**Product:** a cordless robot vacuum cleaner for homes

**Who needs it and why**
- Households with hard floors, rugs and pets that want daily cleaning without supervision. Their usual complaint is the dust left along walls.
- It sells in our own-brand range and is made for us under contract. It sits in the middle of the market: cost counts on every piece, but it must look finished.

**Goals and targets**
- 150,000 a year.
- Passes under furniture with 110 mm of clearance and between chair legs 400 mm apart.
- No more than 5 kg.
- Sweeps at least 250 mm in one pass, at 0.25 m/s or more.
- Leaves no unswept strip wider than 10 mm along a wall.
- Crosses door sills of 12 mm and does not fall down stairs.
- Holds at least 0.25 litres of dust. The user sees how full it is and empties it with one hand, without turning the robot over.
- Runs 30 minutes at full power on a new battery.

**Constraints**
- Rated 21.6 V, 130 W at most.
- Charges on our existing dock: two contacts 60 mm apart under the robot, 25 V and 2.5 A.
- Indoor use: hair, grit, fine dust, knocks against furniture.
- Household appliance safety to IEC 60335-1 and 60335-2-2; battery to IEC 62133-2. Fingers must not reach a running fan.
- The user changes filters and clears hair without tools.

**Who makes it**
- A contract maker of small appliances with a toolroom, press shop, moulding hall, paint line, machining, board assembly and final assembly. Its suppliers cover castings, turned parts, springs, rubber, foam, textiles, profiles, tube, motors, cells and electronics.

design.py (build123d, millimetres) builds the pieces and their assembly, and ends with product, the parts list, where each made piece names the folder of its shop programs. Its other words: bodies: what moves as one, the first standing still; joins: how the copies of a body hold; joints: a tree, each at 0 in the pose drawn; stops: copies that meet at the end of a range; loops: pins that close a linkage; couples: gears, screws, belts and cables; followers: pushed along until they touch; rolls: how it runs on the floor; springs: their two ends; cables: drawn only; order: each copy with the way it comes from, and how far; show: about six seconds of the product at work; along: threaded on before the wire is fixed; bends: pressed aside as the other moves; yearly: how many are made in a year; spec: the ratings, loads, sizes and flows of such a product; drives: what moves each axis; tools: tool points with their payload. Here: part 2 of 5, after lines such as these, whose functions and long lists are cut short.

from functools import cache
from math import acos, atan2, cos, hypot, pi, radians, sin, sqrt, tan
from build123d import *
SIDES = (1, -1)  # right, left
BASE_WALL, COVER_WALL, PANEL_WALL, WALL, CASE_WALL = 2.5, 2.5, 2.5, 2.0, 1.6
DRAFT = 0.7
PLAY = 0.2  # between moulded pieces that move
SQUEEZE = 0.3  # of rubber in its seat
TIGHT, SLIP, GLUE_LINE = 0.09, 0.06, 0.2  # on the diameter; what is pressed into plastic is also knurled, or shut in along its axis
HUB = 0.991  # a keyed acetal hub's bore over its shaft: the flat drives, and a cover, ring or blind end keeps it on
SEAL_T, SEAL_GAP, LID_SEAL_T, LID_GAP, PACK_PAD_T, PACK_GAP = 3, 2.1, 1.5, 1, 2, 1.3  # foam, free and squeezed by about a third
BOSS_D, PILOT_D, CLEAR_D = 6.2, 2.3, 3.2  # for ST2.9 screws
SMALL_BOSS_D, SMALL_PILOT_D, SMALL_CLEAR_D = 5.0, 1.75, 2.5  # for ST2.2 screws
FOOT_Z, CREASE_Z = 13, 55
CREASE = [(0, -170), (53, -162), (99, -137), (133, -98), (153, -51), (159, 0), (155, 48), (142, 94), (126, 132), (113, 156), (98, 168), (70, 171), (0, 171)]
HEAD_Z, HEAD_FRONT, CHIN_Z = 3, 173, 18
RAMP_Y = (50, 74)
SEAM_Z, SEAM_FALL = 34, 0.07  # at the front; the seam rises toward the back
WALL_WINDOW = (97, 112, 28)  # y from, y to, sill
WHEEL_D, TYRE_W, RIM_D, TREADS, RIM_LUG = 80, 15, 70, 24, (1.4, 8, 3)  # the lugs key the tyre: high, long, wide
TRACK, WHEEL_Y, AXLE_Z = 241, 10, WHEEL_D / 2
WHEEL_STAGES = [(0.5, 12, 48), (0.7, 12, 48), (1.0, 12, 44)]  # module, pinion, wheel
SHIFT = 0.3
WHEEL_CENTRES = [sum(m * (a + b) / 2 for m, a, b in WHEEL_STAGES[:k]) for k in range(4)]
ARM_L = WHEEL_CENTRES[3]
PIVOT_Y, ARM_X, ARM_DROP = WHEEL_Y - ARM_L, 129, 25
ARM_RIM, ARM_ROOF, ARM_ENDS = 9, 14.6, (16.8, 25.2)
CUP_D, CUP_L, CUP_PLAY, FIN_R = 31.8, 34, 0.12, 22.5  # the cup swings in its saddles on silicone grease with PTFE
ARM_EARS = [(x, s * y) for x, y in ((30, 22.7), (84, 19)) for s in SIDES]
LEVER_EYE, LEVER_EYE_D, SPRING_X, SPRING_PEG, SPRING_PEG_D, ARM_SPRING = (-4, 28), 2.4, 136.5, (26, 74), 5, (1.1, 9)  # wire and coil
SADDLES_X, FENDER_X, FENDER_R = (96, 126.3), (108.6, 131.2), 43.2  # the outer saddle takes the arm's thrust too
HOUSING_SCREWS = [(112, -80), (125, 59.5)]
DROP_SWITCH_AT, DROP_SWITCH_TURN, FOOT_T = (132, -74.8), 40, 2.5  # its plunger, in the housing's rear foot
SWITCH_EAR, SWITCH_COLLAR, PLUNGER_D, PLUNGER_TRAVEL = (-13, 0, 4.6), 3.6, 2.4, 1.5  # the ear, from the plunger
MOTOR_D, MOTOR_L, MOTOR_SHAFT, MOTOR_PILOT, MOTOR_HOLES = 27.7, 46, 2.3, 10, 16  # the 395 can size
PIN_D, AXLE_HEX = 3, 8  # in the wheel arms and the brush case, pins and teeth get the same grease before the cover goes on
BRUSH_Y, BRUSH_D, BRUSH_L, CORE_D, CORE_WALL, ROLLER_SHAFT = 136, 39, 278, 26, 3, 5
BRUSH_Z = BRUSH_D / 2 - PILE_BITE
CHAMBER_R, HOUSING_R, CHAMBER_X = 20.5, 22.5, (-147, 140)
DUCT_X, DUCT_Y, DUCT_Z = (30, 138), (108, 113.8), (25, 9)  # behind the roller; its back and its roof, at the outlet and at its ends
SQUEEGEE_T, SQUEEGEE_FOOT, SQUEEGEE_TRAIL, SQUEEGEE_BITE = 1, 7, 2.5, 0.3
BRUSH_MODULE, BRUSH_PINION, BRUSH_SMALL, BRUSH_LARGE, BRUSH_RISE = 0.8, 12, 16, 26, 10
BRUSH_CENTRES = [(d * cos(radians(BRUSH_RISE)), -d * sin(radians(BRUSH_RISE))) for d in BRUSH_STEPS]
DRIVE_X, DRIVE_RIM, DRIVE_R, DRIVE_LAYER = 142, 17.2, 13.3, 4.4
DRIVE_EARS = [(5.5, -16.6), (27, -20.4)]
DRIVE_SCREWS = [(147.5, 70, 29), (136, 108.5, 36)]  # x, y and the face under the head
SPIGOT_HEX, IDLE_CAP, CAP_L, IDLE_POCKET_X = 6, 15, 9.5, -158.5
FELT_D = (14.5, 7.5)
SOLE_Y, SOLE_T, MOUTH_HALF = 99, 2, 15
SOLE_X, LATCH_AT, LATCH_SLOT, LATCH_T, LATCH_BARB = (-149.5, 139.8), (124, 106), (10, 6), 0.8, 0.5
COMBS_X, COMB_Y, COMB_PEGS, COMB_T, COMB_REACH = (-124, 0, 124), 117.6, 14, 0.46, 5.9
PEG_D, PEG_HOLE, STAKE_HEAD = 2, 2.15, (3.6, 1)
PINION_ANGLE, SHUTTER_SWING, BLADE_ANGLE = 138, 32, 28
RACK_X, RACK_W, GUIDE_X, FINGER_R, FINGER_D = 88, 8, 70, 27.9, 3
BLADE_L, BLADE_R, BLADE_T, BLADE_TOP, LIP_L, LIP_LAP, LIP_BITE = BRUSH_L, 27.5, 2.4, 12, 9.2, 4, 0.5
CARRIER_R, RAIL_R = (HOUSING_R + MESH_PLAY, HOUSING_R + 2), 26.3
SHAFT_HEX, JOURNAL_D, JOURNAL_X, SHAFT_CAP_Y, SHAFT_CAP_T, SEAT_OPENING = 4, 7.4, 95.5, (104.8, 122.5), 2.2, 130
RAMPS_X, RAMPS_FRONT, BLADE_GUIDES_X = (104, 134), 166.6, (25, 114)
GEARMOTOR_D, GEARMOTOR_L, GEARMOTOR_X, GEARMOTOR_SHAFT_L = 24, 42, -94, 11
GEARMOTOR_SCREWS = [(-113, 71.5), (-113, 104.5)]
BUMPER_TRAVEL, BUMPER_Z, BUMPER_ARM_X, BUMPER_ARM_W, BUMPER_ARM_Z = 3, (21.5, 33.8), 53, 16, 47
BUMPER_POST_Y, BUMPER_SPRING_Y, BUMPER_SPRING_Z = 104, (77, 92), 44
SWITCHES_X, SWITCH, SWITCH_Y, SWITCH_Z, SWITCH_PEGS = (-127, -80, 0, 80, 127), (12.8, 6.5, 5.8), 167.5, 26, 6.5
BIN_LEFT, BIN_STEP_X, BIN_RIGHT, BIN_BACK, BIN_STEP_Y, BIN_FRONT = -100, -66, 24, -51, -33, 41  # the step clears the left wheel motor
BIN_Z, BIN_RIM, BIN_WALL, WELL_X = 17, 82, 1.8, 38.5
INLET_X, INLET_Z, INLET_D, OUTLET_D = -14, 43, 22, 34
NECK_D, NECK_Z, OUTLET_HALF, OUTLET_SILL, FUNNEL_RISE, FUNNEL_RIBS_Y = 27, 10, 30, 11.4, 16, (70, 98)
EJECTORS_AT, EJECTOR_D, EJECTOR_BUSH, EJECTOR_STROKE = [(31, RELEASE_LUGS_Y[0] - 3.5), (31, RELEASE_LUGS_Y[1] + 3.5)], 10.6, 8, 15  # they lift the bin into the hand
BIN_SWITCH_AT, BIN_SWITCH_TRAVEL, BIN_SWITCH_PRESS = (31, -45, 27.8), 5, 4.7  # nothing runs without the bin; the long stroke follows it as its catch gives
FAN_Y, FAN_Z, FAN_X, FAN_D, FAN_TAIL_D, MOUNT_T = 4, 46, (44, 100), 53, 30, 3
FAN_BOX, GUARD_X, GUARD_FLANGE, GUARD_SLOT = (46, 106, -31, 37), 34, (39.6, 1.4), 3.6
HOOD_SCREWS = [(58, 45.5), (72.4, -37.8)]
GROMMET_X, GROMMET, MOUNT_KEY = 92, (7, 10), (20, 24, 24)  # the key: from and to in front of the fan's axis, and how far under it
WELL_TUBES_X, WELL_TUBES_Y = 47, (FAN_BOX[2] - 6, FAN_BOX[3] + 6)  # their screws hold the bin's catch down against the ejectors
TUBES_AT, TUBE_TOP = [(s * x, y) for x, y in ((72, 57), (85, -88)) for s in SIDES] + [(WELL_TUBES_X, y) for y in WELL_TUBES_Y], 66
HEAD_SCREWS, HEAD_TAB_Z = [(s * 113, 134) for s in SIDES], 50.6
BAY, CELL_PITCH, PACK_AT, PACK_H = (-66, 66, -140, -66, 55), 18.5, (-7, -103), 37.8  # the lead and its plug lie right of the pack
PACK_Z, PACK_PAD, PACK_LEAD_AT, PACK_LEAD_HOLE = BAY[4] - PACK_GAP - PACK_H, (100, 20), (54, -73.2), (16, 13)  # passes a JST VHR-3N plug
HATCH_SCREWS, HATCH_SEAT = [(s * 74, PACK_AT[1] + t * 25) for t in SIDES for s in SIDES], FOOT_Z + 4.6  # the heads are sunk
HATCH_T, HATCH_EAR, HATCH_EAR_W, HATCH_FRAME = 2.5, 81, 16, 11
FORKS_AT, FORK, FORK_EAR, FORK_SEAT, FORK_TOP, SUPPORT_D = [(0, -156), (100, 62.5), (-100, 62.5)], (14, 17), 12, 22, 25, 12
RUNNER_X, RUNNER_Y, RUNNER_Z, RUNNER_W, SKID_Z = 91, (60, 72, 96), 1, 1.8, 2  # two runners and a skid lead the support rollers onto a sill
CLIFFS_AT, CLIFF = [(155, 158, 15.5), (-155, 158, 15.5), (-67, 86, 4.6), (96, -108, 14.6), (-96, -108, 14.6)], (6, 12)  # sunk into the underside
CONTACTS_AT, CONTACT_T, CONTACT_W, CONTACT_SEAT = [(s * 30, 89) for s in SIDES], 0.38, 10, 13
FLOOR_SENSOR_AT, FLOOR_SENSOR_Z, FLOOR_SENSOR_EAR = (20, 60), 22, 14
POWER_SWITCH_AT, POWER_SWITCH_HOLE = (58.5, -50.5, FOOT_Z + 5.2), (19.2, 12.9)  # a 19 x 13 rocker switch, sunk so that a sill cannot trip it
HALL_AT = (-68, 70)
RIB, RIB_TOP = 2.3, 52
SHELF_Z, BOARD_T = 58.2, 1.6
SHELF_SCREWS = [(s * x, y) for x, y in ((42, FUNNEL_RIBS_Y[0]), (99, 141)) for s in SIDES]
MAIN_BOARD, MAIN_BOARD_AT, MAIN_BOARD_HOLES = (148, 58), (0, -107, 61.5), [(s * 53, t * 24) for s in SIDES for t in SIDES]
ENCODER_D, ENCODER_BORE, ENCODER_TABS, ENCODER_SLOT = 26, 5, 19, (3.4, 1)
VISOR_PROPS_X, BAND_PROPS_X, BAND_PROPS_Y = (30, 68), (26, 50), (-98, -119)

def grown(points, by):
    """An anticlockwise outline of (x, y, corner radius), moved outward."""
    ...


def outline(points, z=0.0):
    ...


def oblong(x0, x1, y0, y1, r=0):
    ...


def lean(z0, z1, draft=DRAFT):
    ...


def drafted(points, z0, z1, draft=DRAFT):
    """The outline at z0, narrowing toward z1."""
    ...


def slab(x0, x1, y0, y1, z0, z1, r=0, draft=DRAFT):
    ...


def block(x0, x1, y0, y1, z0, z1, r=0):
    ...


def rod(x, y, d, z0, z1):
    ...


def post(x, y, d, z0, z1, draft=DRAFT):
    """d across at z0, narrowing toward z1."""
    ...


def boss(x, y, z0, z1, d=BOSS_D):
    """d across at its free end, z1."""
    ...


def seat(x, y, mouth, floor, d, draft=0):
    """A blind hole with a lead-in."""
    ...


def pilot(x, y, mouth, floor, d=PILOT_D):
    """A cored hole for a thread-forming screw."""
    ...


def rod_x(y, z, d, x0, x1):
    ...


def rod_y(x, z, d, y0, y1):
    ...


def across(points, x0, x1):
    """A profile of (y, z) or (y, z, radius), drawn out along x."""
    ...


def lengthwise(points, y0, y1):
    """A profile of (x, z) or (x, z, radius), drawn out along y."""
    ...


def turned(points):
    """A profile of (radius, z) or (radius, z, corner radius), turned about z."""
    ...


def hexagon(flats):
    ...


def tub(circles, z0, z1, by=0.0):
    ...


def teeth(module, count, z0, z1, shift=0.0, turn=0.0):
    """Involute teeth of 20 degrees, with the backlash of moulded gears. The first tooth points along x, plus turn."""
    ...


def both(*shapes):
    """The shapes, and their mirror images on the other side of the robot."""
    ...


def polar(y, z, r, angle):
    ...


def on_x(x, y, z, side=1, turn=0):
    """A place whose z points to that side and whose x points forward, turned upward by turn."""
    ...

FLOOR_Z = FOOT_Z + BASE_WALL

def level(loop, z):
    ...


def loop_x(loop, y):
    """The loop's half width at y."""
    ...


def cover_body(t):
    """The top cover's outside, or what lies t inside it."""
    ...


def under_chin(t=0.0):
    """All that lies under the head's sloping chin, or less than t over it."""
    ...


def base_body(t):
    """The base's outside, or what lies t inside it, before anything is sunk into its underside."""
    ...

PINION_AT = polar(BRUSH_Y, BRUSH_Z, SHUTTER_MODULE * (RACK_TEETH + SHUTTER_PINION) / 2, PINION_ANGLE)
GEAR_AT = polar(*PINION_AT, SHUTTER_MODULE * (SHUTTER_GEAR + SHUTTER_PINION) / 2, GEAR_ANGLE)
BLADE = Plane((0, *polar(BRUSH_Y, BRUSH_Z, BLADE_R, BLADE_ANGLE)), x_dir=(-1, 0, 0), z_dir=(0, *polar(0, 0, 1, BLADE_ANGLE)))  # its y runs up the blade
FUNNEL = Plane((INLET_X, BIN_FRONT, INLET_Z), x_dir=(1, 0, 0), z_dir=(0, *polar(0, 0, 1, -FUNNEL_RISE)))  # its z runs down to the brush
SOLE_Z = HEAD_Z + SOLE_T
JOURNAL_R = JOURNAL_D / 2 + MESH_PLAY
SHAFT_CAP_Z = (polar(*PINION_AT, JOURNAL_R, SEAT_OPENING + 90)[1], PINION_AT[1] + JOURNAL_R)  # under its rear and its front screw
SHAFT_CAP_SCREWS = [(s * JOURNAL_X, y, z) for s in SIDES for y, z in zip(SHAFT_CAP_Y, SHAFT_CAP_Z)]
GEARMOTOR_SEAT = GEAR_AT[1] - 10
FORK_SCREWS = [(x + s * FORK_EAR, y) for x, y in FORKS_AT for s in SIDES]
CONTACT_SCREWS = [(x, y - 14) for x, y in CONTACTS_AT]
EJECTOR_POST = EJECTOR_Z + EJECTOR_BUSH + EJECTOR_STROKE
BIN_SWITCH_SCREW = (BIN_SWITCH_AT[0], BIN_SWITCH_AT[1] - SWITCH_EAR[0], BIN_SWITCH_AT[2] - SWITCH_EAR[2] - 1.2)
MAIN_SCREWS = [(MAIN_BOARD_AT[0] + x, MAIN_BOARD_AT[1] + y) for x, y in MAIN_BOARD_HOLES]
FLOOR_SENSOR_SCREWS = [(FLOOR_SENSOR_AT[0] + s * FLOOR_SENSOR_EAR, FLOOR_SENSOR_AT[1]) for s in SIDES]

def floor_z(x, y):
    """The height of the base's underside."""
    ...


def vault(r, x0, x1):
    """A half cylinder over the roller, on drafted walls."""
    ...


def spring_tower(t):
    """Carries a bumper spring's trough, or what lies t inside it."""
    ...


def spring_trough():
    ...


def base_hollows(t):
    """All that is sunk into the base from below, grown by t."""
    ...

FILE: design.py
def funnel_body(t, past=0.0):
    """The funnel's outside or what lies t inside it, about its own axis."""
    r = NECK_D / 2 - t
    neck = lambda z, by: outline(oblong(-r - by, r + by, -r - by, r + by, r + by - 0.4), z)
    mouth = lambda z, by: outline(oblong(-OUTLET_HALF - 3.5 - by - INLET_X + t, OUTLET_HALF + 3.5 + by - INLET_X - t, -r - by, r + by, 4 - t), z)
    return Solid.make_loft([neck(NECK_Z - past, -0.11), neck(18, 0), mouth(66, 0.5), mouth(88, 0.75)], True)


def blade_slot():
    """The opening in which the blade runs: its rear part is formed from above, its front part from below."""
    half, y0 = BLADE_L / 2 + 0.3, BRUSH_Y + HOUSING_R + 0.3
    return [
        slab(-half - 0.45, half + 0.45, y0 - 0.4, 163.9, 36, 0),
        slab(-half - 0.45, half + 0.45, 163, HEAD_FRONT - BASE_WALL - 0.1, 0, 36),
        slab(-half - 0.45, half + 0.45, 165, 180, 0, CHIN_Z + 0.5),
    ]


def blade_ramps():
    under = block(-200, 200, -40, 40, -40, -BLADE_T / 2 - PLAY).moved(BLADE.location)
    ribs = [Solid.extrude_taper(Face(outline(oblong(x - 1.1, x + 1.1, BRUSH_Y + 19, RAMPS_FRONT), HEAD_Z + 0.5)), (0, 0, 27.5 - HEAD_Z), DRAFT) for x in RAMPS_X]
    return both(*((rib & under) - under_chin() for rib in ribs))


def blade_guides():
    under = block(-200, 200, -40, 40, -40, BLADE_T / 2 + PLAY).moved(BLADE.location)
    return both(*(slab(x - 1.1, x + 1.1, 163.4, HEAD_FRONT - 1.2, SEAM_Z - 0.2, CHIN_Z + 1) - under for x in BLADE_GUIDES_X))


def switch_notches():
    return [slab(x - SWITCH[0] / 2 - 0.4, x + SWITCH[0] / 2 + 0.4, 164, 176, SEAM_Z + 2, SWITCH_Z) for x in SWITCHES_X]


def outlet():
    return slab(-OUTLET_HALF - 0.4, OUTLET_HALF + 0.4, DUCT_Y[0] - WALL - 1.5, BRUSH_Y - 17, 45, OUTLET_SILL)


def spigot_slot():
    return across([(BRUSH_Y - 4.6, 0, 0), (BRUSH_Y + 4.6, 0, 0), (BRUSH_Y + 4.2, BRUSH_Z + 4.3, 4), (BRUSH_Y - 4.2, BRUSH_Z + 4.3, 4)], CHAMBER_X[1] - 2, DRIVE_X + 0.3)


def cup_cone(by):
    return post(0, 0, CUP_D + 2 * by + 2 * lean(0, 1), 1, -CUP_L - 2).moved(on_x(ARM_X, PIVOT_Y, AXLE_Z))


def fan_seats():
    return [rod_x(FAN_Y, FAN_Z, FAN_D + 2 * MOUNT_T - SQUEEZE, FAN_BOX[0] - 1, FAN_BOX[0] + 4), rod_x(FAN_Y, FAN_Z, FAN_TAIL_D + 2 * MOUNT_T - SQUEEZE, 93, 101)]


def base_fittings():
    """Walls, saddles and bosses on the base's floor."""
    up = lambda x, y, z, d=BOSS_D: boss(x, y, floor_z(x, y) + 1.7, z, d)
    x0, x1, y0, y1 = FAN_BOX
    wheel_well = [
        slab(FENDER_X[0], FENDER_X[0] + 2.2, WHEEL_Y - FENDER_R, WHEEL_Y + FENDER_R + 0.3, FOOT_Z + 1, AXLE_Z),
        slab(FENDER_X[0], FENDER_X[1], WHEEL_Y + FENDER_R - 2, WHEEL_Y + FENDER_R + 0.3, FOOT_Z + 1, AXLE_Z),
        slab(SADDLES_X[0] - 0.3, SADDLES_X[0] + 2.6, PIVOT_Y - 19.5, PIVOT_Y + 19, FOOT_Z + 1, AXLE_Z) - cup_cone(CUP_PLAY),
        slab(SADDLES_X[1] - 0.3, SADDLES_X[1] + 2.6, PIVOT_Y - 19.5, PIVOT_Y + 13.5, FOOT_Z + 1, AXLE_Z) - cup_cone(CUP_PLAY),
        slab(ARM_X + ARM_RIM + CASE_WALL - 0.1, 155, PIVOT_Y - 2.2, PIVOT_Y, FOOT_Z + 1, AXLE_Z + 4) & base_body(1.2),
        *(boss(x, y, floor_z(x, y) + 1.7, AXLE_Z) for x, y in HOUSING_SCREWS),
    ]
    y, z = PINION_AT
    head = [
        slab(JOURNAL_X - 1.6, JOURNAL_X + 1.6, *SHAFT_CAP_Y, SOLE_Z + 1, SHAFT_CAP_Z[1]) - [rod_x(y, z, 2 * JOURNAL_R, 90, 100), across([(95, SHAFT_CAP_Z[0]), (y, SHAFT_CAP_Z[0]), (y + JOURNAL_R, z), (y + JOURNAL_R + 0.3, 60), (95, 60)], 90, 100)],
        *(boss(u, v, foot, w, SMALL_BOSS_D) for (u, v, w), foot in zip(SHAFT_CAP_SCREWS, (SOLE_Z + 1, 33))),
        boss(GUIDE_X, BRUSH_Y, BRUSH_Z + CHAMBER_R, BRUSH_Z + RAIL_R + PLAY, SMALL_BOSS_D),
        boss(*HEAD_SCREWS[0], BRUSH_Z + CHAMBER_R, HEAD_TAB_Z - 2.5),
        boss(*SHELF_SCREWS[2], BRUSH_Z + CHAMBER_R - 2, SHELF_Z),
        boss(*SHELF_SCREWS[0], SHELF_Z - 11, SHELF_Z),
        boss(BUMPER_ARM_X, BUMPER_POST_Y, BUMPER_ARM_Z - 8, BUMPER_ARM_Z - 0.1, 7.2),
        boss(BUMPER_ARM_X, BUMPER_POST_Y, BUMPER_ARM_Z - 1, BUMPER_ARM_Z + WALL + 0.1, SMALL_BOSS_D),
        (spring_tower(0) & base_body(1.2) + block(0, 100, 70, 100, 20, 60)) - spring_trough(),
        slab(BLADE_L / 2, DRIVE_X - 0.1, BRUSH_Y + 17, HEAD_FRONT, HEAD_Z, 28) & base_body(1.2),
        up(*CONTACT_SCREWS[0], CONTACT_SEAT),
        slab(15, 17, BIN_BACK + 5, BIN_FRONT - 5, FOOT_Z + 1, BIN_Z),
        slab(60, 62, BIN_BACK + 5, BIN_FRONT - 5, FOOT_Z + 1, BIN_Z),
    ]
    fan_box = slab(x0 - 0.4, x1 + 0.4, y0 - 0.4, y1 + 0.4, FOOT_Z + 1, FAN_Z, 3) - slab(x0 + 1.8, x1 - 1.8, y0 + 1.8, y1 - 1.8, FAN_Z, FOOT_Z, 1.5)
    fan_box += slab(95.7, 98.3, y0 + 8, y1 - 1, FOOT_Z + 1, FAN_Z)
    fan_box -= slab(x0 - 2, x0 + 4, FAN_Y + MOUNT_KEY[0] - 0.2, FAN_Y + MOUNT_KEY[1] + 0.2, FAN_Z - 14, FAN_Z - MOUNT_KEY[2] - 0.2)
    fan_box -= fan_seats()
    funnel_saddle = slab(INLET_X - 15, INLET_X + 15, 55.5, 58.1, floor_z(0, 55.5) + 0.5, INLET_Z - 9) - funnel_body(0).moved(FUNNEL.location)
    gearmotor_seat = slab(-106.5, -104, GEAR_AT[0] - 11, GEAR_AT[0] + 11, HEAD_Z + 1, GEAR_AT[1] - 6) - rod_x(*GEAR_AT, GEARMOTOR_D + 0.1, -120, -100)
    sx, sy, sz = BIN_SWITCH_AT
    switch_cradle = slab(sx - 5, sx + 5, sy - 1, sy + 1, FOOT_Z + 1, sz - 3.6) - block(sx - SWITCH[2] / 2 - 0.1, sx + SWITCH[2] / 2 + 0.1, sy - 2, sy + 2, sz - SWITCH[1], sz)
    return [
        *both(*wheel_well, *head[:-1]),
        head[-1].mirror(Plane.YZ),
        fan_box,
        funnel_saddle,
        gearmotor_seat,
        boss(*HOOD_SCREWS[0], FAN_Z - 11, FAN_Z),
        up(*HOOD_SCREWS[1], FAN_Z),
        *(up(x, y, EJECTOR_POST, SMALL_BOSS_D) for x, y in EJECTORS_AT),
        up(*BIN_SWITCH_SCREW, SMALL_BOSS_D),
        switch_cradle,
        *(up(x, y, FORK_SEAT) for x, y in FORK_SCREWS),
        *(up(x, y, z - 3) for x, y, z in DRIVE_SCREWS),
        *(up(x, y, GEARMOTOR_SEAT) for x, y in GEARMOTOR_SCREWS),
        *(up(x, y, FLOOR_SENSOR_Z) for x, y in FLOOR_SENSOR_SCREWS),
        up(*HALL_AT, 26, SMALL_BOSS_D),
        *(boss(x, y, HATCH_SEAT + 1, HATCH_SEAT + 11) for x, y in HATCH_SCREWS),
        *(boss(x, y, BAY[4] + 1, MAIN_BOARD_AT[2], SMALL_BOSS_D) for x, y in MAIN_SCREWS),
    ]


def base_ribs():
    """Tie the battery bay, the pillars and the skirt together."""
    x1, y0, y1 = BAY[1] + 2, BAY[2] - 2, BAY[3] + 2
    (front_x, front_y), (rear_x, rear_y) = TUBES_AT[0], TUBES_AT[2]
    rib = lambda xa, xb, ya, yb, top=RIB_TOP: slab(xa - RIB / 2, xb + RIB / 2, ya - RIB / 2, yb + RIB / 2, HEAD_Z, top, 0, 0.55) & base_body(1.2)
    behind_band = cover_body(COVER_WALL + 0.1) + (base_body(1.2) & block(-170, 170, -200, 0, 0, CREASE_Z - 0.5))
    paired = [
        *(rib(x1, x, y, y) for x, y in ((160, rear_y), (rear_x, PACK_AT[1]), (160, BAND_PROPS_Y[1]), *((rear_x, v) for _, v in HATCH_SCREWS[::2]))),
        *(rib(x, x, -175, y) for x, y in ((rear_x, HATCH_SCREWS[0][1]), (26, y0), (38, y0), (50, y0), (HATCH_SCREWS[0][0], -119))),
        rib(106, 106, -119, rear_y), rib(rear_x, 160, BAND_PROPS_Y[0], BAND_PROPS_Y[0]), rib(front_x, 82, front_y, front_y),
        *(slab(x - 0.7, x + 0.7, -175, y0 - 12, RIB_TOP - 1, CREASE_Z + 4) & behind_band for x in BAND_PROPS_X),  # stand behind the rear band's lower edge
        *(slab(loop_x(level(CREASE, 0), y) - 12, 160, y - 0.7, y + 0.7, RIB_TOP - 1, CREASE_Z + 4) & behind_band for y in BAND_PROPS_Y),
    ]
    single = [
        *(rib(x, x, y1, BIN_BACK - 8) for x in (-55, -38, -20, -2, 15)),
        rib(-front_x, -38, front_y, front_y), rib(44, front_x, front_y, front_y), rib(8, 44, 50, 50), rib(44, 44, WELL_TUBES_Y[1], front_y),
        rib(front_x, front_x, front_y, 96, 45),
        *(rib(WELL_TUBES_X + 1, WELL_TUBES_X + 2, *sorted(ends), FAN_Z - 1) for ends in zip(WELL_TUBES_Y, FAN_BOX[2:])),
        rib(WELL_TUBES_X, HOOD_SCREWS[0][0], WELL_TUBES_Y[1] + 1, WELL_TUBES_Y[1] + 1, FAN_Z - 11),
    ]
    return both(*paired) + single


def base_pilots():
    down = lambda x, y, z, d=PILOT_D: pilot(x, y, z, max(floor_z(x, y) + 2.6, z - 10 * d), d)
    crown = BRUSH_Z + CHAMBER_R + 0.9
    return [
        *both(
            *(down(x, y, AXLE_Z) for x, y in HOUSING_SCREWS),
            down(*CONTACT_SCREWS[0], CONTACT_SEAT),
            *(pilot(*at, floor, SMALL_PILOT_D) for at, floor in zip(SHAFT_CAP_SCREWS, (21, 36.4))),
            pilot(GUIDE_X, BRUSH_Y, BRUSH_Z + RAIL_R + PLAY, BRUSH_Z + CHAMBER_R - 1, SMALL_PILOT_D),
            pilot(*HEAD_SCREWS[0], HEAD_TAB_Z - 2.5, crown),
            pilot(*SHELF_SCREWS[2], SHELF_Z, crown),
            pilot(*SHELF_SCREWS[0], SHELF_Z, SHELF_Z - 11.2),
            pilot(BUMPER_ARM_X, BUMPER_POST_Y, BUMPER_ARM_Z + WALL + 0.1, BUMPER_ARM_Z - 8.2, SMALL_PILOT_D),
            *(pilot(x, y, HATCH_SEAT, HATCH_SEAT + 9.4) for x, y in HATCH_SCREWS[::2]),
        ),
        pilot(*HOOD_SCREWS[0], FAN_Z, FAN_Z - 11.2),
        down(*HOOD_SCREWS[1], FAN_Z),
        *(down(x, y, EJECTOR_POST, SMALL_PILOT_D) for x, y in EJECTORS_AT),
        down(*BIN_SWITCH_SCREW, SMALL_PILOT_D),
        *(pilot(x, y, FORK_SEAT, min(floor_z(x, y) + 3, FORK_SEAT - 7.2)) for x, y in FORK_SCREWS),
        *(pilot(x, y, z - 3, max(z - 25, floor_z(x, y) + 2.6)) for x, y, z in DRIVE_SCREWS),
        *(down(x, y, GEARMOTOR_SEAT) for x, y in GEARMOTOR_SCREWS),
        *(down(x, y, FLOOR_SENSOR_Z) for x, y in FLOOR_SENSOR_SCREWS),
        down(*HALL_AT, 26, SMALL_PILOT_D),
        *(pilot(x, y, MAIN_BOARD_AT[2], BAY[4] + 0.9, SMALL_PILOT_D) for x, y in MAIN_SCREWS),
        *(rod(x, y, CLEAR_D, TUBE_TOP - 4, TUBE_TOP + 1) for x, y in TUBES_AT),
    ]


def base_windows():
    """Openings in the floor and the walls."""
    at = lambda x, y, w, d, z, r=0.5: slab(x - w / 2, x + w / 2, y - d / 2, y + d / 2, z - 1, z + 7, r, -0.0)
    y0, y1, sill = WALL_WINDOW
    wheel = [(FENDER_X[0] + 2.2, -38, 1), (ARM_X - 0.1, -38, 0), (ARM_X - 0.1, -48.5, 0), (140.4, -48.5, 1), (146.6, -41, 2), (147.6, 40, 4), (FENDER_X[1], 40, 0), (FENDER_X[1], 49.5, 1), (FENDER_X[0] + 2.2, 49.5, 1)]
    return [
        *both(
            drafted(wheel, FOOT_Z - 1, FLOOR_Z + 0.5, 0),
            slab(163, 175, y0, y1, 45, sill),
            slab(BUMPER_ARM_X - BUMPER_ARM_W / 2 - 0.6, BUMPER_ARM_X + BUMPER_ARM_W / 2 + 0.6, 168, 176, SEAM_Z + 1, BUMPER_Z[1] - WALL - PLAY),
            at(*CONTACTS_AT[0], CONTACT_W + 1, 15, HEAD_Z),
            block(LATCH_AT[0] - LATCH_SLOT[0] / 2, LATCH_AT[0] + LATCH_SLOT[0] / 2, LATCH_AT[1] - LATCH_SLOT[1] / 2, LATCH_AT[1] + LATCH_SLOT[1] / 2, 0, 9),
        ),
        *(slab(x - FORK[0] / 2 - 0.35, x + FORK[0] / 2 + 0.35, y - FORK[1] / 2 - 0.35, y + FORK[1] / 2 + 0.35, FORK_TOP, 0, 2.6) for x, y in FORKS_AT),
        *(at(x, y, CLIFF[0] + 0.2, CLIFF[1] + 0.2, z) for x, y, z in CLIFFS_AT),
        slab(FLOOR_SENSOR_AT[0] - 8.5, FLOOR_SENSOR_AT[0] + 8.5, FLOOR_SENSOR_AT[1] - 6.5, FLOOR_SENSOR_AT[1] + 6.5, 16, 0, 3),
        at(*POWER_SWITCH_AT[:2], *POWER_SWITCH_HOLE, POWER_SWITCH_AT[2], 0),
        at(*PACK_LEAD_AT, *PACK_LEAD_HOLE, BAY[4], 1.5),
        *switch_notches(),
    ]


def flap_recess():
    """The step low in each side of the head."""
    return both(across([(84, 0, 0), (158, 0, 0), (157, 17, 1), (85, 21, 2)], 158, 175) - base_body(0.6))


def runner():
    """Carries the head over a sill's edge until the front roller beside it takes over."""
    heel, toe, nose = RUNNER_Y
    profile = [(heel, RUNNER_Z, 4), (toe, RUNNER_Z), (nose, HEAD_Z), (nose, HEAD_Z + 1), (RAMP_Y[1], HEAD_Z + 1), (RAMP_Y[0], FOOT_Z + 1)]
    return across(profile, RUNNER_X - 2, RUNNER_X + 2) & slab(RUNNER_X - RUNNER_W / 2, RUNNER_X + RUNNER_W / 2, RAMP_Y[0] - 1, SOLE_Y, FOOT_Z + 1, 0)


def make_base():
    with BuildPart() as base:
        add(base_body(0))
        add(base_body(BASE_WALL) - base_hollows(BASE_WALL), mode=Mode.SUBTRACT)
        add([s & block(-200, 200, -200, 200, 30, 100) for s in base_hollows(BASE_WALL) if s.bounding_box().max.Z > SEAM_Z])
        add(base_fittings())
        add(base_ribs())
        add(both(runner()))
        add(base_hollows(0), mode=Mode.SUBTRACT)
        add([*blade_slot(), outlet(), spigot_slot(), rod_x(BRUSH_Y, BRUSH_Z, 2 * DRIVE_R + 0.4, DRIVE_X - 0.1, DRIVE_X + 3) + block(DRIVE_X - 0.1, DRIVE_X + 3, 100, BRUSH_Y, 5.6, 9), *flap_recess()], mode=Mode.SUBTRACT)
        add([*blade_ramps(), *blade_guides()])
        add([slab(x - SWITCH[0] / 2 - 0.2, x + SWITCH[0] / 2 + 0.2, SWITCH_Y - 1.3, HEAD_FRONT - 1.5, SWITCH_Z, SWITCH_Z - WALL) for x in SWITCHES_X])
        add(vault(CHAMBER_R, *CHAMBER_X), mode=Mode.SUBTRACT)
        add(base_windows(), mode=Mode.SUBTRACT)
        add([rod(x + s * SWITCH_PEGS / 2, SWITCH_Y, PEG_D, SWITCH_Z - 1, SWITCH_Z + 3) for x in SWITCHES_X for s in SIDES])
        add(base_pilots(), mode=Mode.SUBTRACT)
    return base.part


def make_hatch():
    """A frame round the pack carries its weight to the four ears."""
    x0, x1, y0, y1, _ = BAY
    (x, y), top, bay = PACK_AT, FOOT_Z + HATCH_T, oblong(*BAY[:4], 5)
    with BuildPart() as hatch:
        with BuildSketch(Plane.XY.offset(FOOT_Z)):
            with Locations((0, y)):
                RectangleRounded(x1 - x0 + 5.4, y1 - y0 + 5.4, 7.7)
            with Locations(*((0, v) for _, v in HATCH_SCREWS[::2])):
                RectangleRounded(2 * HATCH_EAR - 0.6, HATCH_EAR_W - 0.6, 3.7)
        extrude(amount=HATCH_T)
        add(drafted(grown(bay, -0.5), top, top + HATCH_FRAME) - drafted(grown(bay, -2.5), top + HATCH_FRAME, top))
        add([slab(u - 0.8, u + 0.8, y0 + 1.5, y1 - 1.5, top, PACK_Z) for u in (x + k * CELL_PITCH for k in (-2.5, -0.5, 0.5, 2.5))])  # ribs under the cells
        add(slab(x + 56, x + 57.8, y0 + 1.5, y1 - 1.5, top, top + HATCH_FRAME))
        add(across([(y0 - 2, FOOT_Z), (y0 - 2, SKID_Z), (y0 + 22, FOOT_Z)], -2, 2) & slab(-RUNNER_W / 2, RUNNER_W / 2, y0 - 2, y, FOOT_Z, 0))  # lifts the rear roller over a sill
        add([post(*at, 9.4, top, HATCH_SEAT) for at in HATCH_SCREWS])
        add([post(*at, 6.2, FOOT_Z, HATCH_SEAT - WALL) for at in HATCH_SCREWS], mode=Mode.SUBTRACT)
        with Locations(*((*at, HATCH_SEAT) for at in HATCH_SCREWS)):
            Hole(CLEAR_D / 2)
    return hatch.part


def make_pack_pad():
    return foam_pad(*PACK_PAD, PACK_PAD_T)


def make_fork():
    """Holds a support roller; its origin is on the floor."""
    w, d = FORK[0] / 2, FORK[1] / 2
    with BuildPart() as fork:
        add(slab(-w, w, -d, d, FORK_SEAT, 2.5, 2.5))
        with BuildSketch(Plane.XY.offset(FORK_SEAT)):
            RectangleRounded(*FORK, 2.5)
            SlotCenterToCenter(2 * FORK_EAR, 7.4)
            with Locations(*((s * FORK_EAR, 0) for s in SIDES)):
                Circle(CLEAR_D / 2, mode=Mode.SUBTRACT)
        extrude(amount=FORK_TOP - FORK_SEAT)
        add(slab(-w + 2, w - 2, -d + 1.5, d - 1.5, 2, FORK_SEAT + 0.5, 1), mode=Mode.SUBTRACT)
        add(slab(-w + 2, w - 2, -d - 1, d + 1, 2, 9.5), mode=Mode.SUBTRACT)
        add([across([(s * (d + 1), 9), (s * (d + 1), 0), (s * (d - 5), 0)][::s], -w - 1, w + 1) for s in SIDES], mode=Mode.SUBTRACT)
        add(rod_x(0, SUPPORT_D / 2, PIN_D - TIGHT, -w - 1, w + 1), mode=Mode.SUBTRACT)
    return fork.part


def make_support_roller():
    r, half = SUPPORT_D / 2, FORK[0] / 2 - 2.3
    with BuildPart() as roller:
        add(turned([(PIN_D / 2 + 0.1, -half), (r - 1.4, -half), (r, -half + 1.4, 1), (r, -1.2, 1), (r - 1, 0), (r, 1.2, 1), (r, half - 1.4, 1), (r - 1.4, half), (PIN_D / 2 + 0.1, half)]))
        add([post(0, 0, 7.6, s * half, s * 1, 2) - post(0, 0, 5.2, s * 1, s * half, 2) for s in SIDES], mode=Mode.SUBTRACT)
    return roller.part


CONTACT_LOW, CONTACT_BEND, CONTACT_Y, CONTACT_STOP = 2, 0.8, (-4.5, 8, 20, 23.5), SOLE_Z + BASE_WALL


def make_contact():
    """A sprung charging shoe, whose tip is preloaded against the base's floor; its origin is the middle of its screw's seat."""
    low, stop, t, r = CONTACT_LOW - CONTACT_SEAT, CONTACT_STOP - CONTACT_SEAT, CONTACT_T, CONTACT_BEND
    tail, heel, toe, tip = CONTACT_Y
    under = [(tail, 0), (heel, 0, r), (heel, low, r + t), (toe, low, r + t), (toe, stop, r), (tip, stop)]
    over = [(tip, stop + t), (toe - t, stop + t, r + t), (toe - t, low + t, r), (heel + t, low + t, r), (heel + t, t, r + t), (tail, t)]
    with BuildPart() as contact:
        add(across(under + over, -CONTACT_W / 2, CONTACT_W / 2))
        with Locations((0, 0, t)):
            Hole(CLEAR_D / 2)
    return contact.part


# ---------------------------------------------------------------- wheel modules
ARM = [(0, 0, ARM_ENDS[0]), (ARM_L, 0, ARM_ENDS[1])]
ARM_TUB = [(WHEEL_CENTRES[1], 0, 8.6), (WHEEL_CENTRES[2], 0, 19.9)], [(WHEEL_CENTRES[2], 0, 19.8), (ARM_L, 0, 20)]
PIN_Z, LONG_PIN_Z = 0.8, -1.2  # the floors of the gear pins' holes
BIG_BEARING_Z, SMALL_BEARING_Z = -3, 10.4


def arm_fin():
    """Meets the housing's foot when the wheel has dropped, and presses the wheel switch in the last 4 degrees."""
    return slab(-FIN_R, -CUP_D / 2 + 0.6, -3.2, 0.02, ARM_RIM, 0, 0, 0.55).rotate(Axis.Z, ARM_DROP)


def make_right_arm():
    """The gear case, which is the swing arm too; its motor cup is the pivot."""
    ex, ey = LEVER_EYE
    with BuildPart() as arm:
        add(tub(ARM, ARM_RIM, 0))
        add(post(0, 0, CUP_D, 0, -CUP_L))
        add(post(ARM_L, 0, 23, 0, BIG_BEARING_Z - 1.4))
        add([post(x, y, SMALL_BOSS_D + 0.3, ARM_RIM, 0) for x, y in ARM_EARS])
        add(arm_fin())
        add(drafted([(-13, 9.5, 0), (4.6, 13, 0), (ex + 3, ey + 3.2, 2.4), (ex - 3.4, ey + 3.2, 2.4)], ARM_RIM, ARM_RIM - 3, 0))  # spring lever
        add(tub(ARM, ARM_RIM, CASE_WALL, -CASE_WALL), mode=Mode.SUBTRACT)
        add(post(0, 0, MOTOR_D + 1.1, -CUP_L, 0, 0.6), mode=Mode.SUBTRACT)
        add([rod(WHEEL_CENTRES[1], 0, 6, 1, 4.2), rod(WHEEL_CENTRES[2], 0, 7, 1, 2.6), rod(WHEEL_CENTRES[2], 0, 5.8, LONG_PIN_Z - 1, 1), rod(ARM_L, 0, 22.4, 1, 2)])
        add([seat(x, 0, z, floor, PIN_D + SLIP) for x, z, floor in zip(WHEEL_CENTRES[1:], (4.2, 2.6), (PIN_Z, LONG_PIN_Z))], mode=Mode.SUBTRACT)
        add([seat(ARM_L, 0, 2, BIG_BEARING_Z, 19 - TIGHT), rod(ARM_L, 0, 15.5, -6, 0)], mode=Mode.SUBTRACT)  # seat of a 6800 bearing
        add([rod(0, 0, MOTOR_PILOT + 0.1, -1, 3), rod(ex, ey, LEVER_EYE_D, 0, 10), *(rod(0, s * MOTOR_HOLES / 2, 2.8, -1, 3) for s in SIDES)], mode=Mode.SUBTRACT)
        add([pilot(x, y, ARM_RIM, 1.2, SMALL_PILOT_D) for x, y in ARM_EARS], mode=Mode.SUBTRACT)
    return arm.part


def make_left_arm():
    with BuildPart() as arm:
        add(make_right_arm())
        mirror(about=Plane.XZ, mode=Mode.REPLACE)
    return arm.part


def make_arm_cover():
    roof = ARM_ROOF + CASE_WALL
    with BuildPart() as cover:
        add(tub(ARM, ARM_RIM, ARM_RIM + CASE_WALL))
        add([rod(x, y, SMALL_BOSS_D + 1.2, ARM_RIM, ARM_RIM + CASE_WALL) for x, y in ARM_EARS])
        add([tub(ARM_TUB[0], ARM_RIM + 1, roof), tub(ARM_TUB[1], ARM_RIM + 1, roof)])
        add([rod(x, 0, 6.4, roof - 1, roof + 1.8) for x in WHEEL_CENTRES[1:3]] + [rod(ARM_L, 0, 16.4, roof - 1, roof + 0.6)])
        add([tub(circles, ARM_RIM, ARM_ROOF, -CASE_WALL) for circles in ARM_TUB], mode=Mode.SUBTRACT)
        add([post(ARM_L, 0, 16.4, ARM_ROOF + 0.5, SMALL_BEARING_Z), *(rod(x, 0, 6, ARM_ROOF - 0.2, roof) for x in WHEEL_CENTRES[1:3])])
        add([seat(x, 0, ARM_ROOF - 0.2, PIN_Z + 16.2, PIN_D + SLIP) for x in WHEEL_CENTRES[1:3]], mode=Mode.SUBTRACT)
        add([seat(ARM_L, 0, SMALL_BEARING_Z, SMALL_BEARING_Z + 5, 13 + SLIP), rod(ARM_L, 0, 9.4, SMALL_BEARING_Z, SMALL_BEARING_Z + 5.4)], mode=Mode.SUBTRACT)  # seat of a 686 bearing
        with Locations(*((x, y, roof) for x, y in ARM_EARS)):
            Hole(SMALL_CLEAR_D / 2)
    return cover.part


def flat_shaft(d, flat, z0, z1):
    """Round, with a flat that lies so far from the axis."""
    return rod(0, 0, d, z0, z1) - block(-d, d, flat, d, z0 - 1, z1 + 1)


def motor_pinion(module, count, z0, z1, shift, turn=0):
    with BuildPart() as pinion:
        add(teeth(module, count, z0, z1, shift, turn))
        add(flat_shaft(MOTOR_SHAFT * HUB, 0.85 * HUB, z0, z1), mode=Mode.SUBTRACT)
    return pinion.part


def make_wheel_pinion():
    return motor_pinion(*WHEEL_STAGES[0][:2], 3.9, 8.6, SHIFT)


def dished(inner, outer, face, floor):
    """A ring-shaped recess that leaves a gear's web."""
    return post(0, 0, outer, face, floor, 2) - post(0, 0, inner, floor, face, 2)

def make_first_gear():
    (m1, _, wheel), (m2, pinion, _) = WHEEL_STAGES[:2]
    with BuildPart() as gear:
        add([teeth(m1, wheel, 4.4, 8.4, -SHIFT, 180 / wheel), teeth(m2, pinion, 8.4, 14.2, SHIFT)])
        add(dished(6.4, 19, 4.4, 6.6), mode=Mode.SUBTRACT)
        add(rod(0, 0, PIN_D + 0.12, 0, 20), mode=Mode.SUBTRACT)
    return gear.part


def make_second_gear():
    (m1, _, wheel), (m2, pinion, _) = WHEEL_STAGES[1:]
    with BuildPart() as gear:
        add([teeth(m1, wheel, 9.2, 14.2, -SHIFT, 180 / wheel), teeth(m2, pinion, 2.8, 9.2, SHIFT)])
        add([dished(6, 27, 14.2, 11.2), dished(5.6, 7.8, 2.8, 6.5)], mode=Mode.SUBTRACT)
        add(rod(0, 0, PIN_D + 0.12, 0, 20), mode=Mode.SUBTRACT)
    return gear.part


def make_axle_gear():
    """The last gear, with the wheel's axle and its two bearing seats."""
    module, _, count = WHEEL_STAGES[2]
    with BuildPart() as gear:
        add(teeth(module, count, 2.6, 8.6, -SHIFT, 180 / count))
        add([dished(9, 35, 8.6, 5.6), dished(12.4, 35, 2.6, 3.4)], mode=Mode.SUBTRACT)
        add([rod(0, 0, 12.4, 2, 2.6), rod(0, 0, 10 + TIGHT, BIG_BEARING_Z, 2), drafted(hexagon(AXLE_HEX), BIG_BEARING_Z, -12)])
        add([rod(0, 0, 8, 8.6, SMALL_BEARING_Z), rod(0, 0, 6 + TIGHT, SMALL_BEARING_Z, SMALL_BEARING_Z + 4.8)])
        add([post(0, 0, 3.9, 16, -1.5), pilot(0, 0, -12, -1)], mode=Mode.SUBTRACT)
    return gear.part


TYRE_Z = TRACK / 2 - ARM_X  # the tyre's middle, along the arm's z


def wheel_rim():
    """The rim's outside, with the lugs that lock the tyre on, round it and across it."""
    high, long, wide = RIM_LUG
    lug = block(RIM_D / 2 - 1, RIM_D / 2 + high, -long / 2, long / 2, TYRE_Z - wide / 2, TYRE_Z + wide / 2)
    return [post(0, 0, RIM_D, TYRE_Z, TYRE_Z + s * TYRE_W / 2, 1.5) for s in SIDES] + [lug.rotate(Axis.Z, 30 * k) for k in range(12)]


def make_wheel():
    r, half = RIM_D / 2, TYRE_W / 2
    with BuildPart() as wheel:
        add(wheel_rim())
        add([post(0, 0, RIM_D - 4.6, TYRE_Z + s * half, TYRE_Z + s * 1.2, 1.5) for s in SIDES], mode=Mode.SUBTRACT)
        add([post(0, 0, 12.6, TYRE_Z, BIG_BEARING_Z - 0.05), post(0, 0, 12.6, TYRE_Z, -14)])
        with PolarLocations(0, 12, 15):
            add(slab(5, r - 1, -0.7, 0.7, TYRE_Z, TYRE_Z + 3.4))
            add(slab(r - 5.5, r - 1, -0.7, 0.7, TYRE_Z, TYRE_Z - 6))
        add([drafted(hexagon(AXLE_HEX + 0.08), BIG_BEARING_Z, -12), rod(0, 0, CLEAR_D, -15, -11)], mode=Mode.SUBTRACT)
    return wheel.part


def make_tyre():
    """Moulded over the wheel."""
    r, half = WHEEL_D / 2, TYRE_W / 2
    edge = r - lean(0, half)
    with BuildPart() as tyre:
        add(turned([(r - 8, TYRE_Z - half), (edge, TYRE_Z - half, 1.2), (r, TYRE_Z), (edge, TYRE_Z + half, 1.2), (r - 8, TYRE_Z + half)]))
        add(wheel_rim(), mode=Mode.SUBTRACT)
        for s in SIDES:  # two staggered rows of blocks
            with PolarLocations(0, TREADS, start_angle=(s + 2) * 90 / TREADS):
                add(slab(r - 2.1, r + 1, -1.9, 1.9, TYRE_Z + s * (half + 1), TYRE_Z), mode=Mode.SUBTRACT)
    return tyre.part


def half_drum(y, r, x0, x1):
    return rod_x(y, AXLE_Z, 2 * r, x0 - 1, x1 + 1) & slab(x0, x1, y - r - 5, y + r + 5, AXLE_Z, AXLE_Z + r + 1)


def housing_body(t):
    return half_drum(WHEEL_Y, FENDER_R - t, FENDER_X[0] + t, FENDER_X[1] + 0.6 - t), half_drum(PIVOT_Y, 19.5 - t, SADDLES_X[0] - 0.2 + 1.2 * t, SADDLES_X[1] + 2.5 - 1.2 * t)


def housing_relief():
    """Leaves room for the gear case, but for a nose that stops it at the top."""
    top = AXLE_Z + ARM_ENDS[1] - 0.08
    return across([(-45, 30), (65, 30), (64, top + 2), (WHEEL_Y + 7, top + 2), (WHEEL_Y + 6, top), (WHEEL_Y - 6, top), (WHEEL_Y - 7, top + 2), (-44, top + 2)], 120, 140) & slab(ARM_X - 0.4, 150, -60, 80, 30, 70)


def spring_lug():
    """A shelf along the housing's outer wall, which takes the spring's pull."""
    x0, x1, y, z = FENDER_X[1] - 1, SPRING_X + 3.5, SPRING_PEG[0], AXLE_Z + ARM_ENDS[1] + 0.4
    return drafted([(x0, y - 20, 0), (x0 + 1.5, y - 20, 0), (x1, y - 5, 0), (x1, y + 9, 0), (x0 + 1.5, y + 14, 0), (x0, y + 14, 0)], z, z + 2.6)


def spring_gusset():
    x, y, z = FENDER_X[1] - 1, SPRING_PEG[0] + 6, AXLE_Z + ARM_ENDS[1] + 2
    return lengthwise([(x, z), (SPRING_X + 3.2, z), (SPRING_X + 3.1, z + 2), (x, z + 8)], y - 1, y + 4) & slab(x - 1, 150, y, y + 2.2, z, z + 9)


def make_right_housing():
    (_, ry), (fx, fy), (sx, sy), top = *HOUSING_SCREWS, DROP_SWITCH_AT, AXLE_Z + FOOT_T
    ear, root = polar(sx, sy, SWITCH_EAR[0], DROP_SWITCH_TURN), PIVOT_Y - ARM_ENDS[0] - 0.6
    with BuildPart() as housing:
        add(list(housing_body(0)))
        add([slab(x, x + 2.4, PIVOT_Y + 5, WHEEL_Y - 30, AXLE_Z, AXLE_Z + high) for x, high in ((FENDER_X[0], 17), (SADDLES_X[1] - 0.6, 14))])  # webs
        add(block(FENDER_X[0] + 1, SADDLES_X[1], PIVOT_Y + 5, WHEEL_Y - 30, AXLE_Z, AXLE_Z + 3))
        add(drafted([(SADDLES_X[0] + 2, ry - 6.3, 1), (sx + 0.5, ry - 6.3, 1), (sx + 4, sy - 4, 0), (sx + 4, root, 1), (SADDLES_X[0] + 2, root, 1)], AXLE_Z, top))
        add([slab(fx - 5, fx + 4.5, WHEEL_Y + FENDER_R - 1.5, fy + 4.5, AXLE_Z, top, 1), boss(*ear, top, top + SWITCH_EAR[2], SMALL_BOSS_D)])
        add([s.moved(Pos(0, 0, -0.01)) for s in housing_body(WALL)], mode=Mode.SUBTRACT)
        add([cup_cone(CUP_PLAY), housing_relief()], mode=Mode.SUBTRACT)
        add([spring_lug(), spring_gusset(), post(SPRING_X, SPRING_PEG[0], SPRING_PEG_D, AXLE_Z + ARM_ENDS[1] + 2, SPRING_PEG[1] + 3)])
        add([rod(sx, sy, SWITCH_COLLAR + 0.1, AXLE_Z, top), pilot(*ear, top + SWITCH_EAR[2], AXLE_Z + 1.1, SMALL_PILOT_D)], mode=Mode.SUBTRACT)
        with Locations(*((x, y, top) for x, y in HOUSING_SCREWS)):
            Hole(CLEAR_D / 2, 3)
    return housing.part


def make_left_housing():
    with BuildPart() as housing:
        add(make_right_housing())
        mirror(about=Plane.YZ, mode=Mode.REPLACE)
    return housing.part


def make_encoder_board():
    with BuildPart() as board:
        with BuildSketch():
            Circle(ENCODER_D / 2)
            Circle(ENCODER_BORE / 2, mode=Mode.SUBTRACT)
            with Locations(*((s * ENCODER_TABS / 2, 0) for s in SIDES)):
                SlotOverall(*ENCODER_SLOT, rotation=90, mode=Mode.SUBTRACT)
        extrude(amount=BOARD_T)
    return board.part


# ---------------------------------------------------------------- roller and its drive
DRIVE = Plane((DRIVE_X, BRUSH_Y, BRUSH_Z), x_dir=(0, -1, 0), z_dir=(1, 0, 0))
DRIVE_CASE = [(*BRUSH_CENTRES[0], DRIVE_R), (*BRUSH_CENTRES[3], DRIVE_R)]
DRIVE_FLOOR = DRIVE_RIM - 0.4 - 3 * DRIVE_LAYER  # where the first layer of gears begins
MOTOR_SCREWS = [polar(*BRUSH_CENTRES[3], MOTOR_HOLES / 2, s * 90 - BRUSH_RISE) for s in SIDES]


def drive_feet():
    (_, y1, z1), (_, y2, z2) = DRIVE_SCREWS
    return [slab(BRUSH_Y - y1 - 6, BRUSH_Y - y1 + 4.2, BRUSH_Z - z1 - 0.05, BRUSH_Z - z1 + 3.05, 11, 0, 0, 0.55), slab(BRUSH_Y - y2 - 4.2, BRUSH_Y - y2 + 4.2, BRUSH_Z - z2 - 0.05, BRUSH_Z - z2 + 3.05, 0.5, -10.5, 0, 0.55)]


def drive_foot_holes(far=1.0):
    return [rod_y(BRUSH_Y - y, x - DRIVE_X, CLEAR_D, BRUSH_Z - z - far, BRUSH_Z - z + 3.5) for x, y, z in DRIVE_SCREWS]


def make_brush_case():
    with BuildPart() as case:
        add(tub(DRIVE_CASE, DRIVE_RIM, 0))
        add([post(x, y, SMALL_BOSS_D + 0.4, DRIVE_RIM, 0) for x, y in DRIVE_EARS])
        add(drive_feet())
        add(tub(DRIVE_CASE, DRIVE_RIM, CASE_WALL, -1.5), mode=Mode.SUBTRACT)
        add([post(0, 0, 24, 1, 6.2, 0.1) & tub(DRIVE_CASE, DRIVE_RIM, 0, -0.5), rod(*BRUSH_CENTRES[2], 6, 1, DRIVE_FLOOR - 0.2), boss(*BRUSH_CENTRES[1], 1, DRIVE_FLOOR + DRIVE_LAYER - 0.2, 6)])
        add([seat(0, 0, 6.2, 1.2, 19 - TIGHT), rod(0, 0, 15.5, -1, 2)], mode=Mode.SUBTRACT)  # seat of a 6800 bearing
        add([seat(*BRUSH_CENTRES[k], DRIVE_FLOOR + (2 - k) * DRIVE_LAYER - 0.2, 1, PIN_D + SLIP) for k in (1, 2)], mode=Mode.SUBTRACT)
        add([rod(*BRUSH_CENTRES[3], MOTOR_PILOT + 0.1, -1, 3), *(rod(x, y, 2.8, -1, 3) for x, y in MOTOR_SCREWS), *drive_foot_holes()], mode=Mode.SUBTRACT)
        add([pilot(x, y, DRIVE_RIM, 1.2, SMALL_PILOT_D) for x, y in DRIVE_EARS], mode=Mode.SUBTRACT)
    return case.part


def make_brush_case_cover():
    top = DRIVE_RIM + CASE_WALL
    with BuildPart() as cover:
        add(tub(DRIVE_CASE, DRIVE_RIM, top))
        add([rod(x, y, SMALL_BOSS_D + 0.6, DRIVE_RIM, top) for x, y in DRIVE_EARS])
        add([rod(0, 0, 9.4, top, top + 1.6), *(rod(x, y, 6.2, top, top + 1.6) for x, y in BRUSH_CENTRES[1:3])])
        add(boss(*BRUSH_CENTRES[2], DRIVE_RIM, DRIVE_FLOOR + 2 * DRIVE_LAYER + 0.2, 6))
        add(boss(*BRUSH_CENTRES[3], DRIVE_RIM, DRIVE_FLOOR + DRIVE_LAYER + 0.1, 3.2))  # keeps the pinion on its shaft
        add([rod(0, 0, 6.2, DRIVE_RIM, top + 0.6), seat(*BRUSH_CENTRES[1], DRIVE_RIM, 19.3, PIN_D + SLIP), seat(*BRUSH_CENTRES[2], DRIVE_FLOOR + 2 * DRIVE_LAYER + 0.2, 19.3, PIN_D + SLIP)], mode=Mode.SUBTRACT)
        with Locations(*((x, y, top) for x, y in DRIVE_EARS)):
            Hole(SMALL_CLEAR_D / 2)
    return cover.part


def make_brush_pinion():
    return motor_pinion(BRUSH_MODULE, BRUSH_PINION, DRIVE_FLOOR - 0.4, DRIVE_FLOOR + DRIVE_LAYER - 0.2, 0.2, 180)


def make_brush_gear():
    """Two of these follow each other."""
    with BuildPart() as gear:
        add([teeth(BRUSH_MODULE, BRUSH_LARGE, 0.2, DRIVE_LAYER - 0.2, -0.2, 180 / BRUSH_LARGE), teeth(BRUSH_MODULE, BRUSH_SMALL, DRIVE_LAYER - 0.2, 2 * DRIVE_LAYER, 0.2)])
        add([rod(0, 0, 6, 0, 1)])
        add([dished(6, 15, 0.2, 2.4), dished(5.6, 8.4, 2 * DRIVE_LAYER, DRIVE_LAYER + 0.5), rod(0, 0, PIN_D + 0.12, -1, 20)], mode=Mode.SUBTRACT)
    return gear.part


def make_socket_gear():
    z0, z1 = DRIVE_FLOOR + 2 * DRIVE_LAYER + 0.2, DRIVE_FLOOR + 3 * DRIVE_LAYER
    with BuildPart() as gear:
        add(teeth(BRUSH_MODULE, BRUSH_LARGE, z0, z1, -0.2, 180 / BRUSH_LARGE))
        add(dished(8, 15, z1, z0 + 2), mode=Mode.SUBTRACT)
        add([rod(0, 0, 10 + TIGHT, 1.2, 6.2), post(0, 0, 10.6, z0, 6.2), rod(0, 0, 6, z1, z1 + 2.4)])
        add([drafted(hexagon(SPIGOT_HEX + 0.3), 1.2, 9), post(0, 0, 5.8, 8, z0 + 0.5), rod(0, 0, 3, 9, 22), post(0, 0, 8.4, 1.2, 2.2, 45)], mode=Mode.SUBTRACT)
    return gear.part


def make_roller_core():
    with BuildPart() as core:
        with BuildSketch():
            Circle(CORE_D / 2)
            Circle(CORE_D / 2 - CORE_WALL, mode=Mode.SUBTRACT)
        extrude(amount=BRUSH_L / 2 - WALL, both=True)
    return core.part


def plug_cup():
    """The part of both end plugs that is glued into the core and takes the shaft; z = 0 is the core's end."""
    bore = CORE_D - 2 * CORE_WALL
    return rod(0, 0, CORE_D, 0, WALL) + post(0, 0, bore - 0.06, 0, -8, 0.55) - post(0, 0, bore - 3.6, -8, 0) + boss(0, 0, 0.5, -4.5, ROLLER_SHAFT + 3.6)


def make_drive_plug():
    with BuildPart() as plug:
        add(plug_cup())
        add([drafted(hexagon(SPIGOT_HEX + 0.1), WALL, WALL + 9.5), drafted(hexagon(SPIGOT_HEX - 0.14), WALL + 9.5, WALL + 10.3, 40)])
        add([seat(0, 0, -4.5, 0, ROLLER_SHAFT + GLUE_LINE, 0.55), post(0, 0, 3, -1, WALL + 8.5)], mode=Mode.SUBTRACT)
    return plug.part


def make_idle_plug():
    with BuildPart() as plug:
        add([plug_cup(), rod(0, 0, ROLLER_SHAFT + 2.2, WALL, WALL + 2)])
        add([seat(0, 0, -4.5, 0, ROLLER_SHAFT + GLUE_LINE, 0.55), post(0, 0, ROLLER_SHAFT + 0.2, WALL + 2, 0)], mode=Mode.SUBTRACT)
    return plug.part


ROLLER_SHAFT_L, ROLLER_SHAFT_D = BRUSH_L - WALL + 7.2, ROLLER_SHAFT + 0.01  # ground for its bearing


def make_roller_shaft():
    with BuildPart() as shaft:
        with BuildSketch():
            Circle(ROLLER_SHAFT_D / 2)
        extrude(amount=ROLLER_SHAFT_L)
    return shaft.part


def make_bearing_cap():
    """z = 0 faces the roller."""
    half = IDLE_CAP / 2
    with BuildPart() as cap:
        add(slab(-half, half, -half, half, 0, CAP_L, 5))
        add([seat(0, 0, 0, 5, 11, 0.55), post(0, 0, 8.6, 4, CAP_L - 2)], mode=Mode.SUBTRACT)  # seat of a 685 bearing
    return cap.part


def make_felt_ring():
    with BuildPart() as ring:
        with BuildSketch():
            Circle(FELT_D[0] / 2)
            Circle(FELT_D[1] / 2, mode=Mode.SUBTRACT)
        extrude(amount=2)
    return ring.part


CAP_END = BRUSH_L / 2 + 2 + CAP_L  # the bearing cap's outer end, from the middle
COMB_STAKES = [(x + s * COMB_PEGS / 2, COMB_Y) for x in COMBS_X for s in SIDES]


def make_brush_cover():
    """The mouth's rear lip, with an arm that holds the roller's bearing cap in its pocket."""
    x0, y0, lip, half = SOLE_X[0] + 0.3, SOLE_Y + 0.3, BRUSH_Y - MOUTH_HALF, IDLE_CAP / 2
    (lx, ly), comb_top, x1, arm, tip = LATCH_AT, SOLE_Z + COMB_T, SOLE_X[1] - 0.3, -BRUSH_L / 2 - 0.3, IDLE_POCKET_X + 0.5
    plan = [(x0, y0, 1), (x1, y0, 1), (x1, lip, 1), (arm, lip, 1), (arm, BRUSH_Y + half, 1), (tip, BRUSH_Y + half, 0), (tip, BRUSH_Y - half, 0), (x0, BRUSH_Y - half, 0)]
    with BuildPart() as cover:
        add(drafted(plan, HEAD_Z, SOLE_Z, 0))
        add(across([(y0 + 1, HEAD_Z), (y0 + 6, 1.4), (BRUSH_Y + 2, 1.4), (BRUSH_Y + half - 0.5, HEAD_Z)], -150, -140) & slab(-146.6, -144.6, y0, 150, HEAD_Z, 0))  # a runner under the arm
        with Locations(*((s * lx, ly, HEAD_Z) for s in SIDES)):
            Box(*LATCH_SLOT, 3 * SOLE_T, mode=Mode.SUBTRACT)
        with Locations(*((s * (lx - LATCH_SLOT[0]), ly, HEAD_Z) for s in SIDES)):  # keyholes that pass the latches' barbs
            Box(LATCH_SLOT[0] + 0.4, LATCH_SLOT[1] + 2 * LATCH_BARB + 0.4, 3 * SOLE_T, mode=Mode.SUBTRACT)
        add(slab(-CAP_END - 2.4, -CAP_END - 0.2, BRUSH_Y - 7, BRUSH_Y + 7, SOLE_Z, BRUSH_Z))  # keeps the roller in its socket
        add([slab(-CAP_END - 1, -CAP_END + 9, BRUSH_Y + s * 2.2, BRUSH_Y + s * 3.8, SOLE_Z, BRUSH_Z - half) for s in SIDES])
        add([slab(x, x + 1.6, BRUSH_Y - CHAMBER_R + 0.5, BRUSH_Y - 3, SOLE_Z, BRUSH_Z - half - 1) for x in (-146.4, -143.1)])  # stiffen the arm
        add([rod(x, y, PEG_D, SOLE_Z, comb_top) + rod(x, y, STAKE_HEAD[0], comb_top, comb_top + STAKE_HEAD[1]) for x, y in COMB_STAKES])
    return cover.part


def squeegee_profile():
    """A foot, and a blade that trails from its front edge; x points forward and y up, from the edge of the cover's lip."""
    t, tip = SQUEEGEE_T, -HEAD_Z - SQUEEGEE_BITE
    return [(0, 0), (-SQUEEGEE_FOOT, 0), (-SQUEEGEE_FOOT, -t), (-1.9 * t, -t), (-SQUEEGEE_TRAIL - t, tip + t / 2), (-SQUEEGEE_TRAIL - t / 3, tip)]


def make_squeegee():
    """Stops what the roller throws back, and seals the mouth's rear."""
    with BuildPart() as strip:
        with BuildSketch():
            Polygon(*squeegee_profile(), align=None)
        extrude(amount=BRUSH_L / 2, both=True)
    return strip.part


def make_latch():
    """A spring clip that holds the brush cover, and lets go at about 30 N; drawn in profile, z along its width."""
    half, grip = LATCH_SLOT[1] / 2 - 0.05, SOLE_T + BASE_WALL
    tip, inner, crest = half + 0.05 + LATCH_BARB, half - LATCH_T, grip + (0.05 + LATCH_BARB) / tan(radians(35))
    right = [(6, -1.4), (8, -0.5), (8, 0), (half, 0), (half, grip), (tip, crest), (half - 0.3, crest + 2.2), (inner, crest + 2.2), (inner, 0)]
    profile = right + [(-x, y) for x, y in right[::-1]]
    with BuildPart() as latch:
        add([drafted([(x, y, 0) for x, y in profile], 0, s * (LATCH_SLOT[0] / 2 - 0.2), 0.55) for s in SIDES])
    return latch.part


COMB = [(-11, -2.15, 1), (11, -2.15, 1)] + [p for k in range(6) for p in ((11 - 4 * k, 2.2, 0), (10.6 - 4 * k, COMB_REACH, 0.25), (9.4 - 4 * k, COMB_REACH, 0.25), (9 - 4 * k, 2.2, 0))]


def make_comb():
    """Its teeth dip into the pile and tear the hair that winds round the roller."""
    with BuildPart() as comb:
        add(drafted(COMB, 0, COMB_T, 0))
        with Locations(*((s * COMB_PEGS / 2, 0, COMB_T) for s in SIDES)):
            Hole(PEG_HOLE / 2)
    return comb.part


# ---------------------------------------------------------------- shutter
FINGER_AT = polar(BRUSH_Y, BRUSH_Z, FINGER_R, BLADE_ANGLE + SHUTTER_SWING / 2)
FINGER_UP = FINGER_R * sin(radians(SHUTTER_SWING / 2))  # along the blade
BLADE_TRAVEL = 2 * FINGER_UP
BLADE_TIP = BLADE_TRAVEL - BLADE.origin.Z / cos(radians(BLADE_ANGLE)) - LIP_BITE  # the lip ends its stroke pressed on the floor
FINGER_X, FINGER_W, CARRIER_EDGE_Z = 66, 10, 35.1
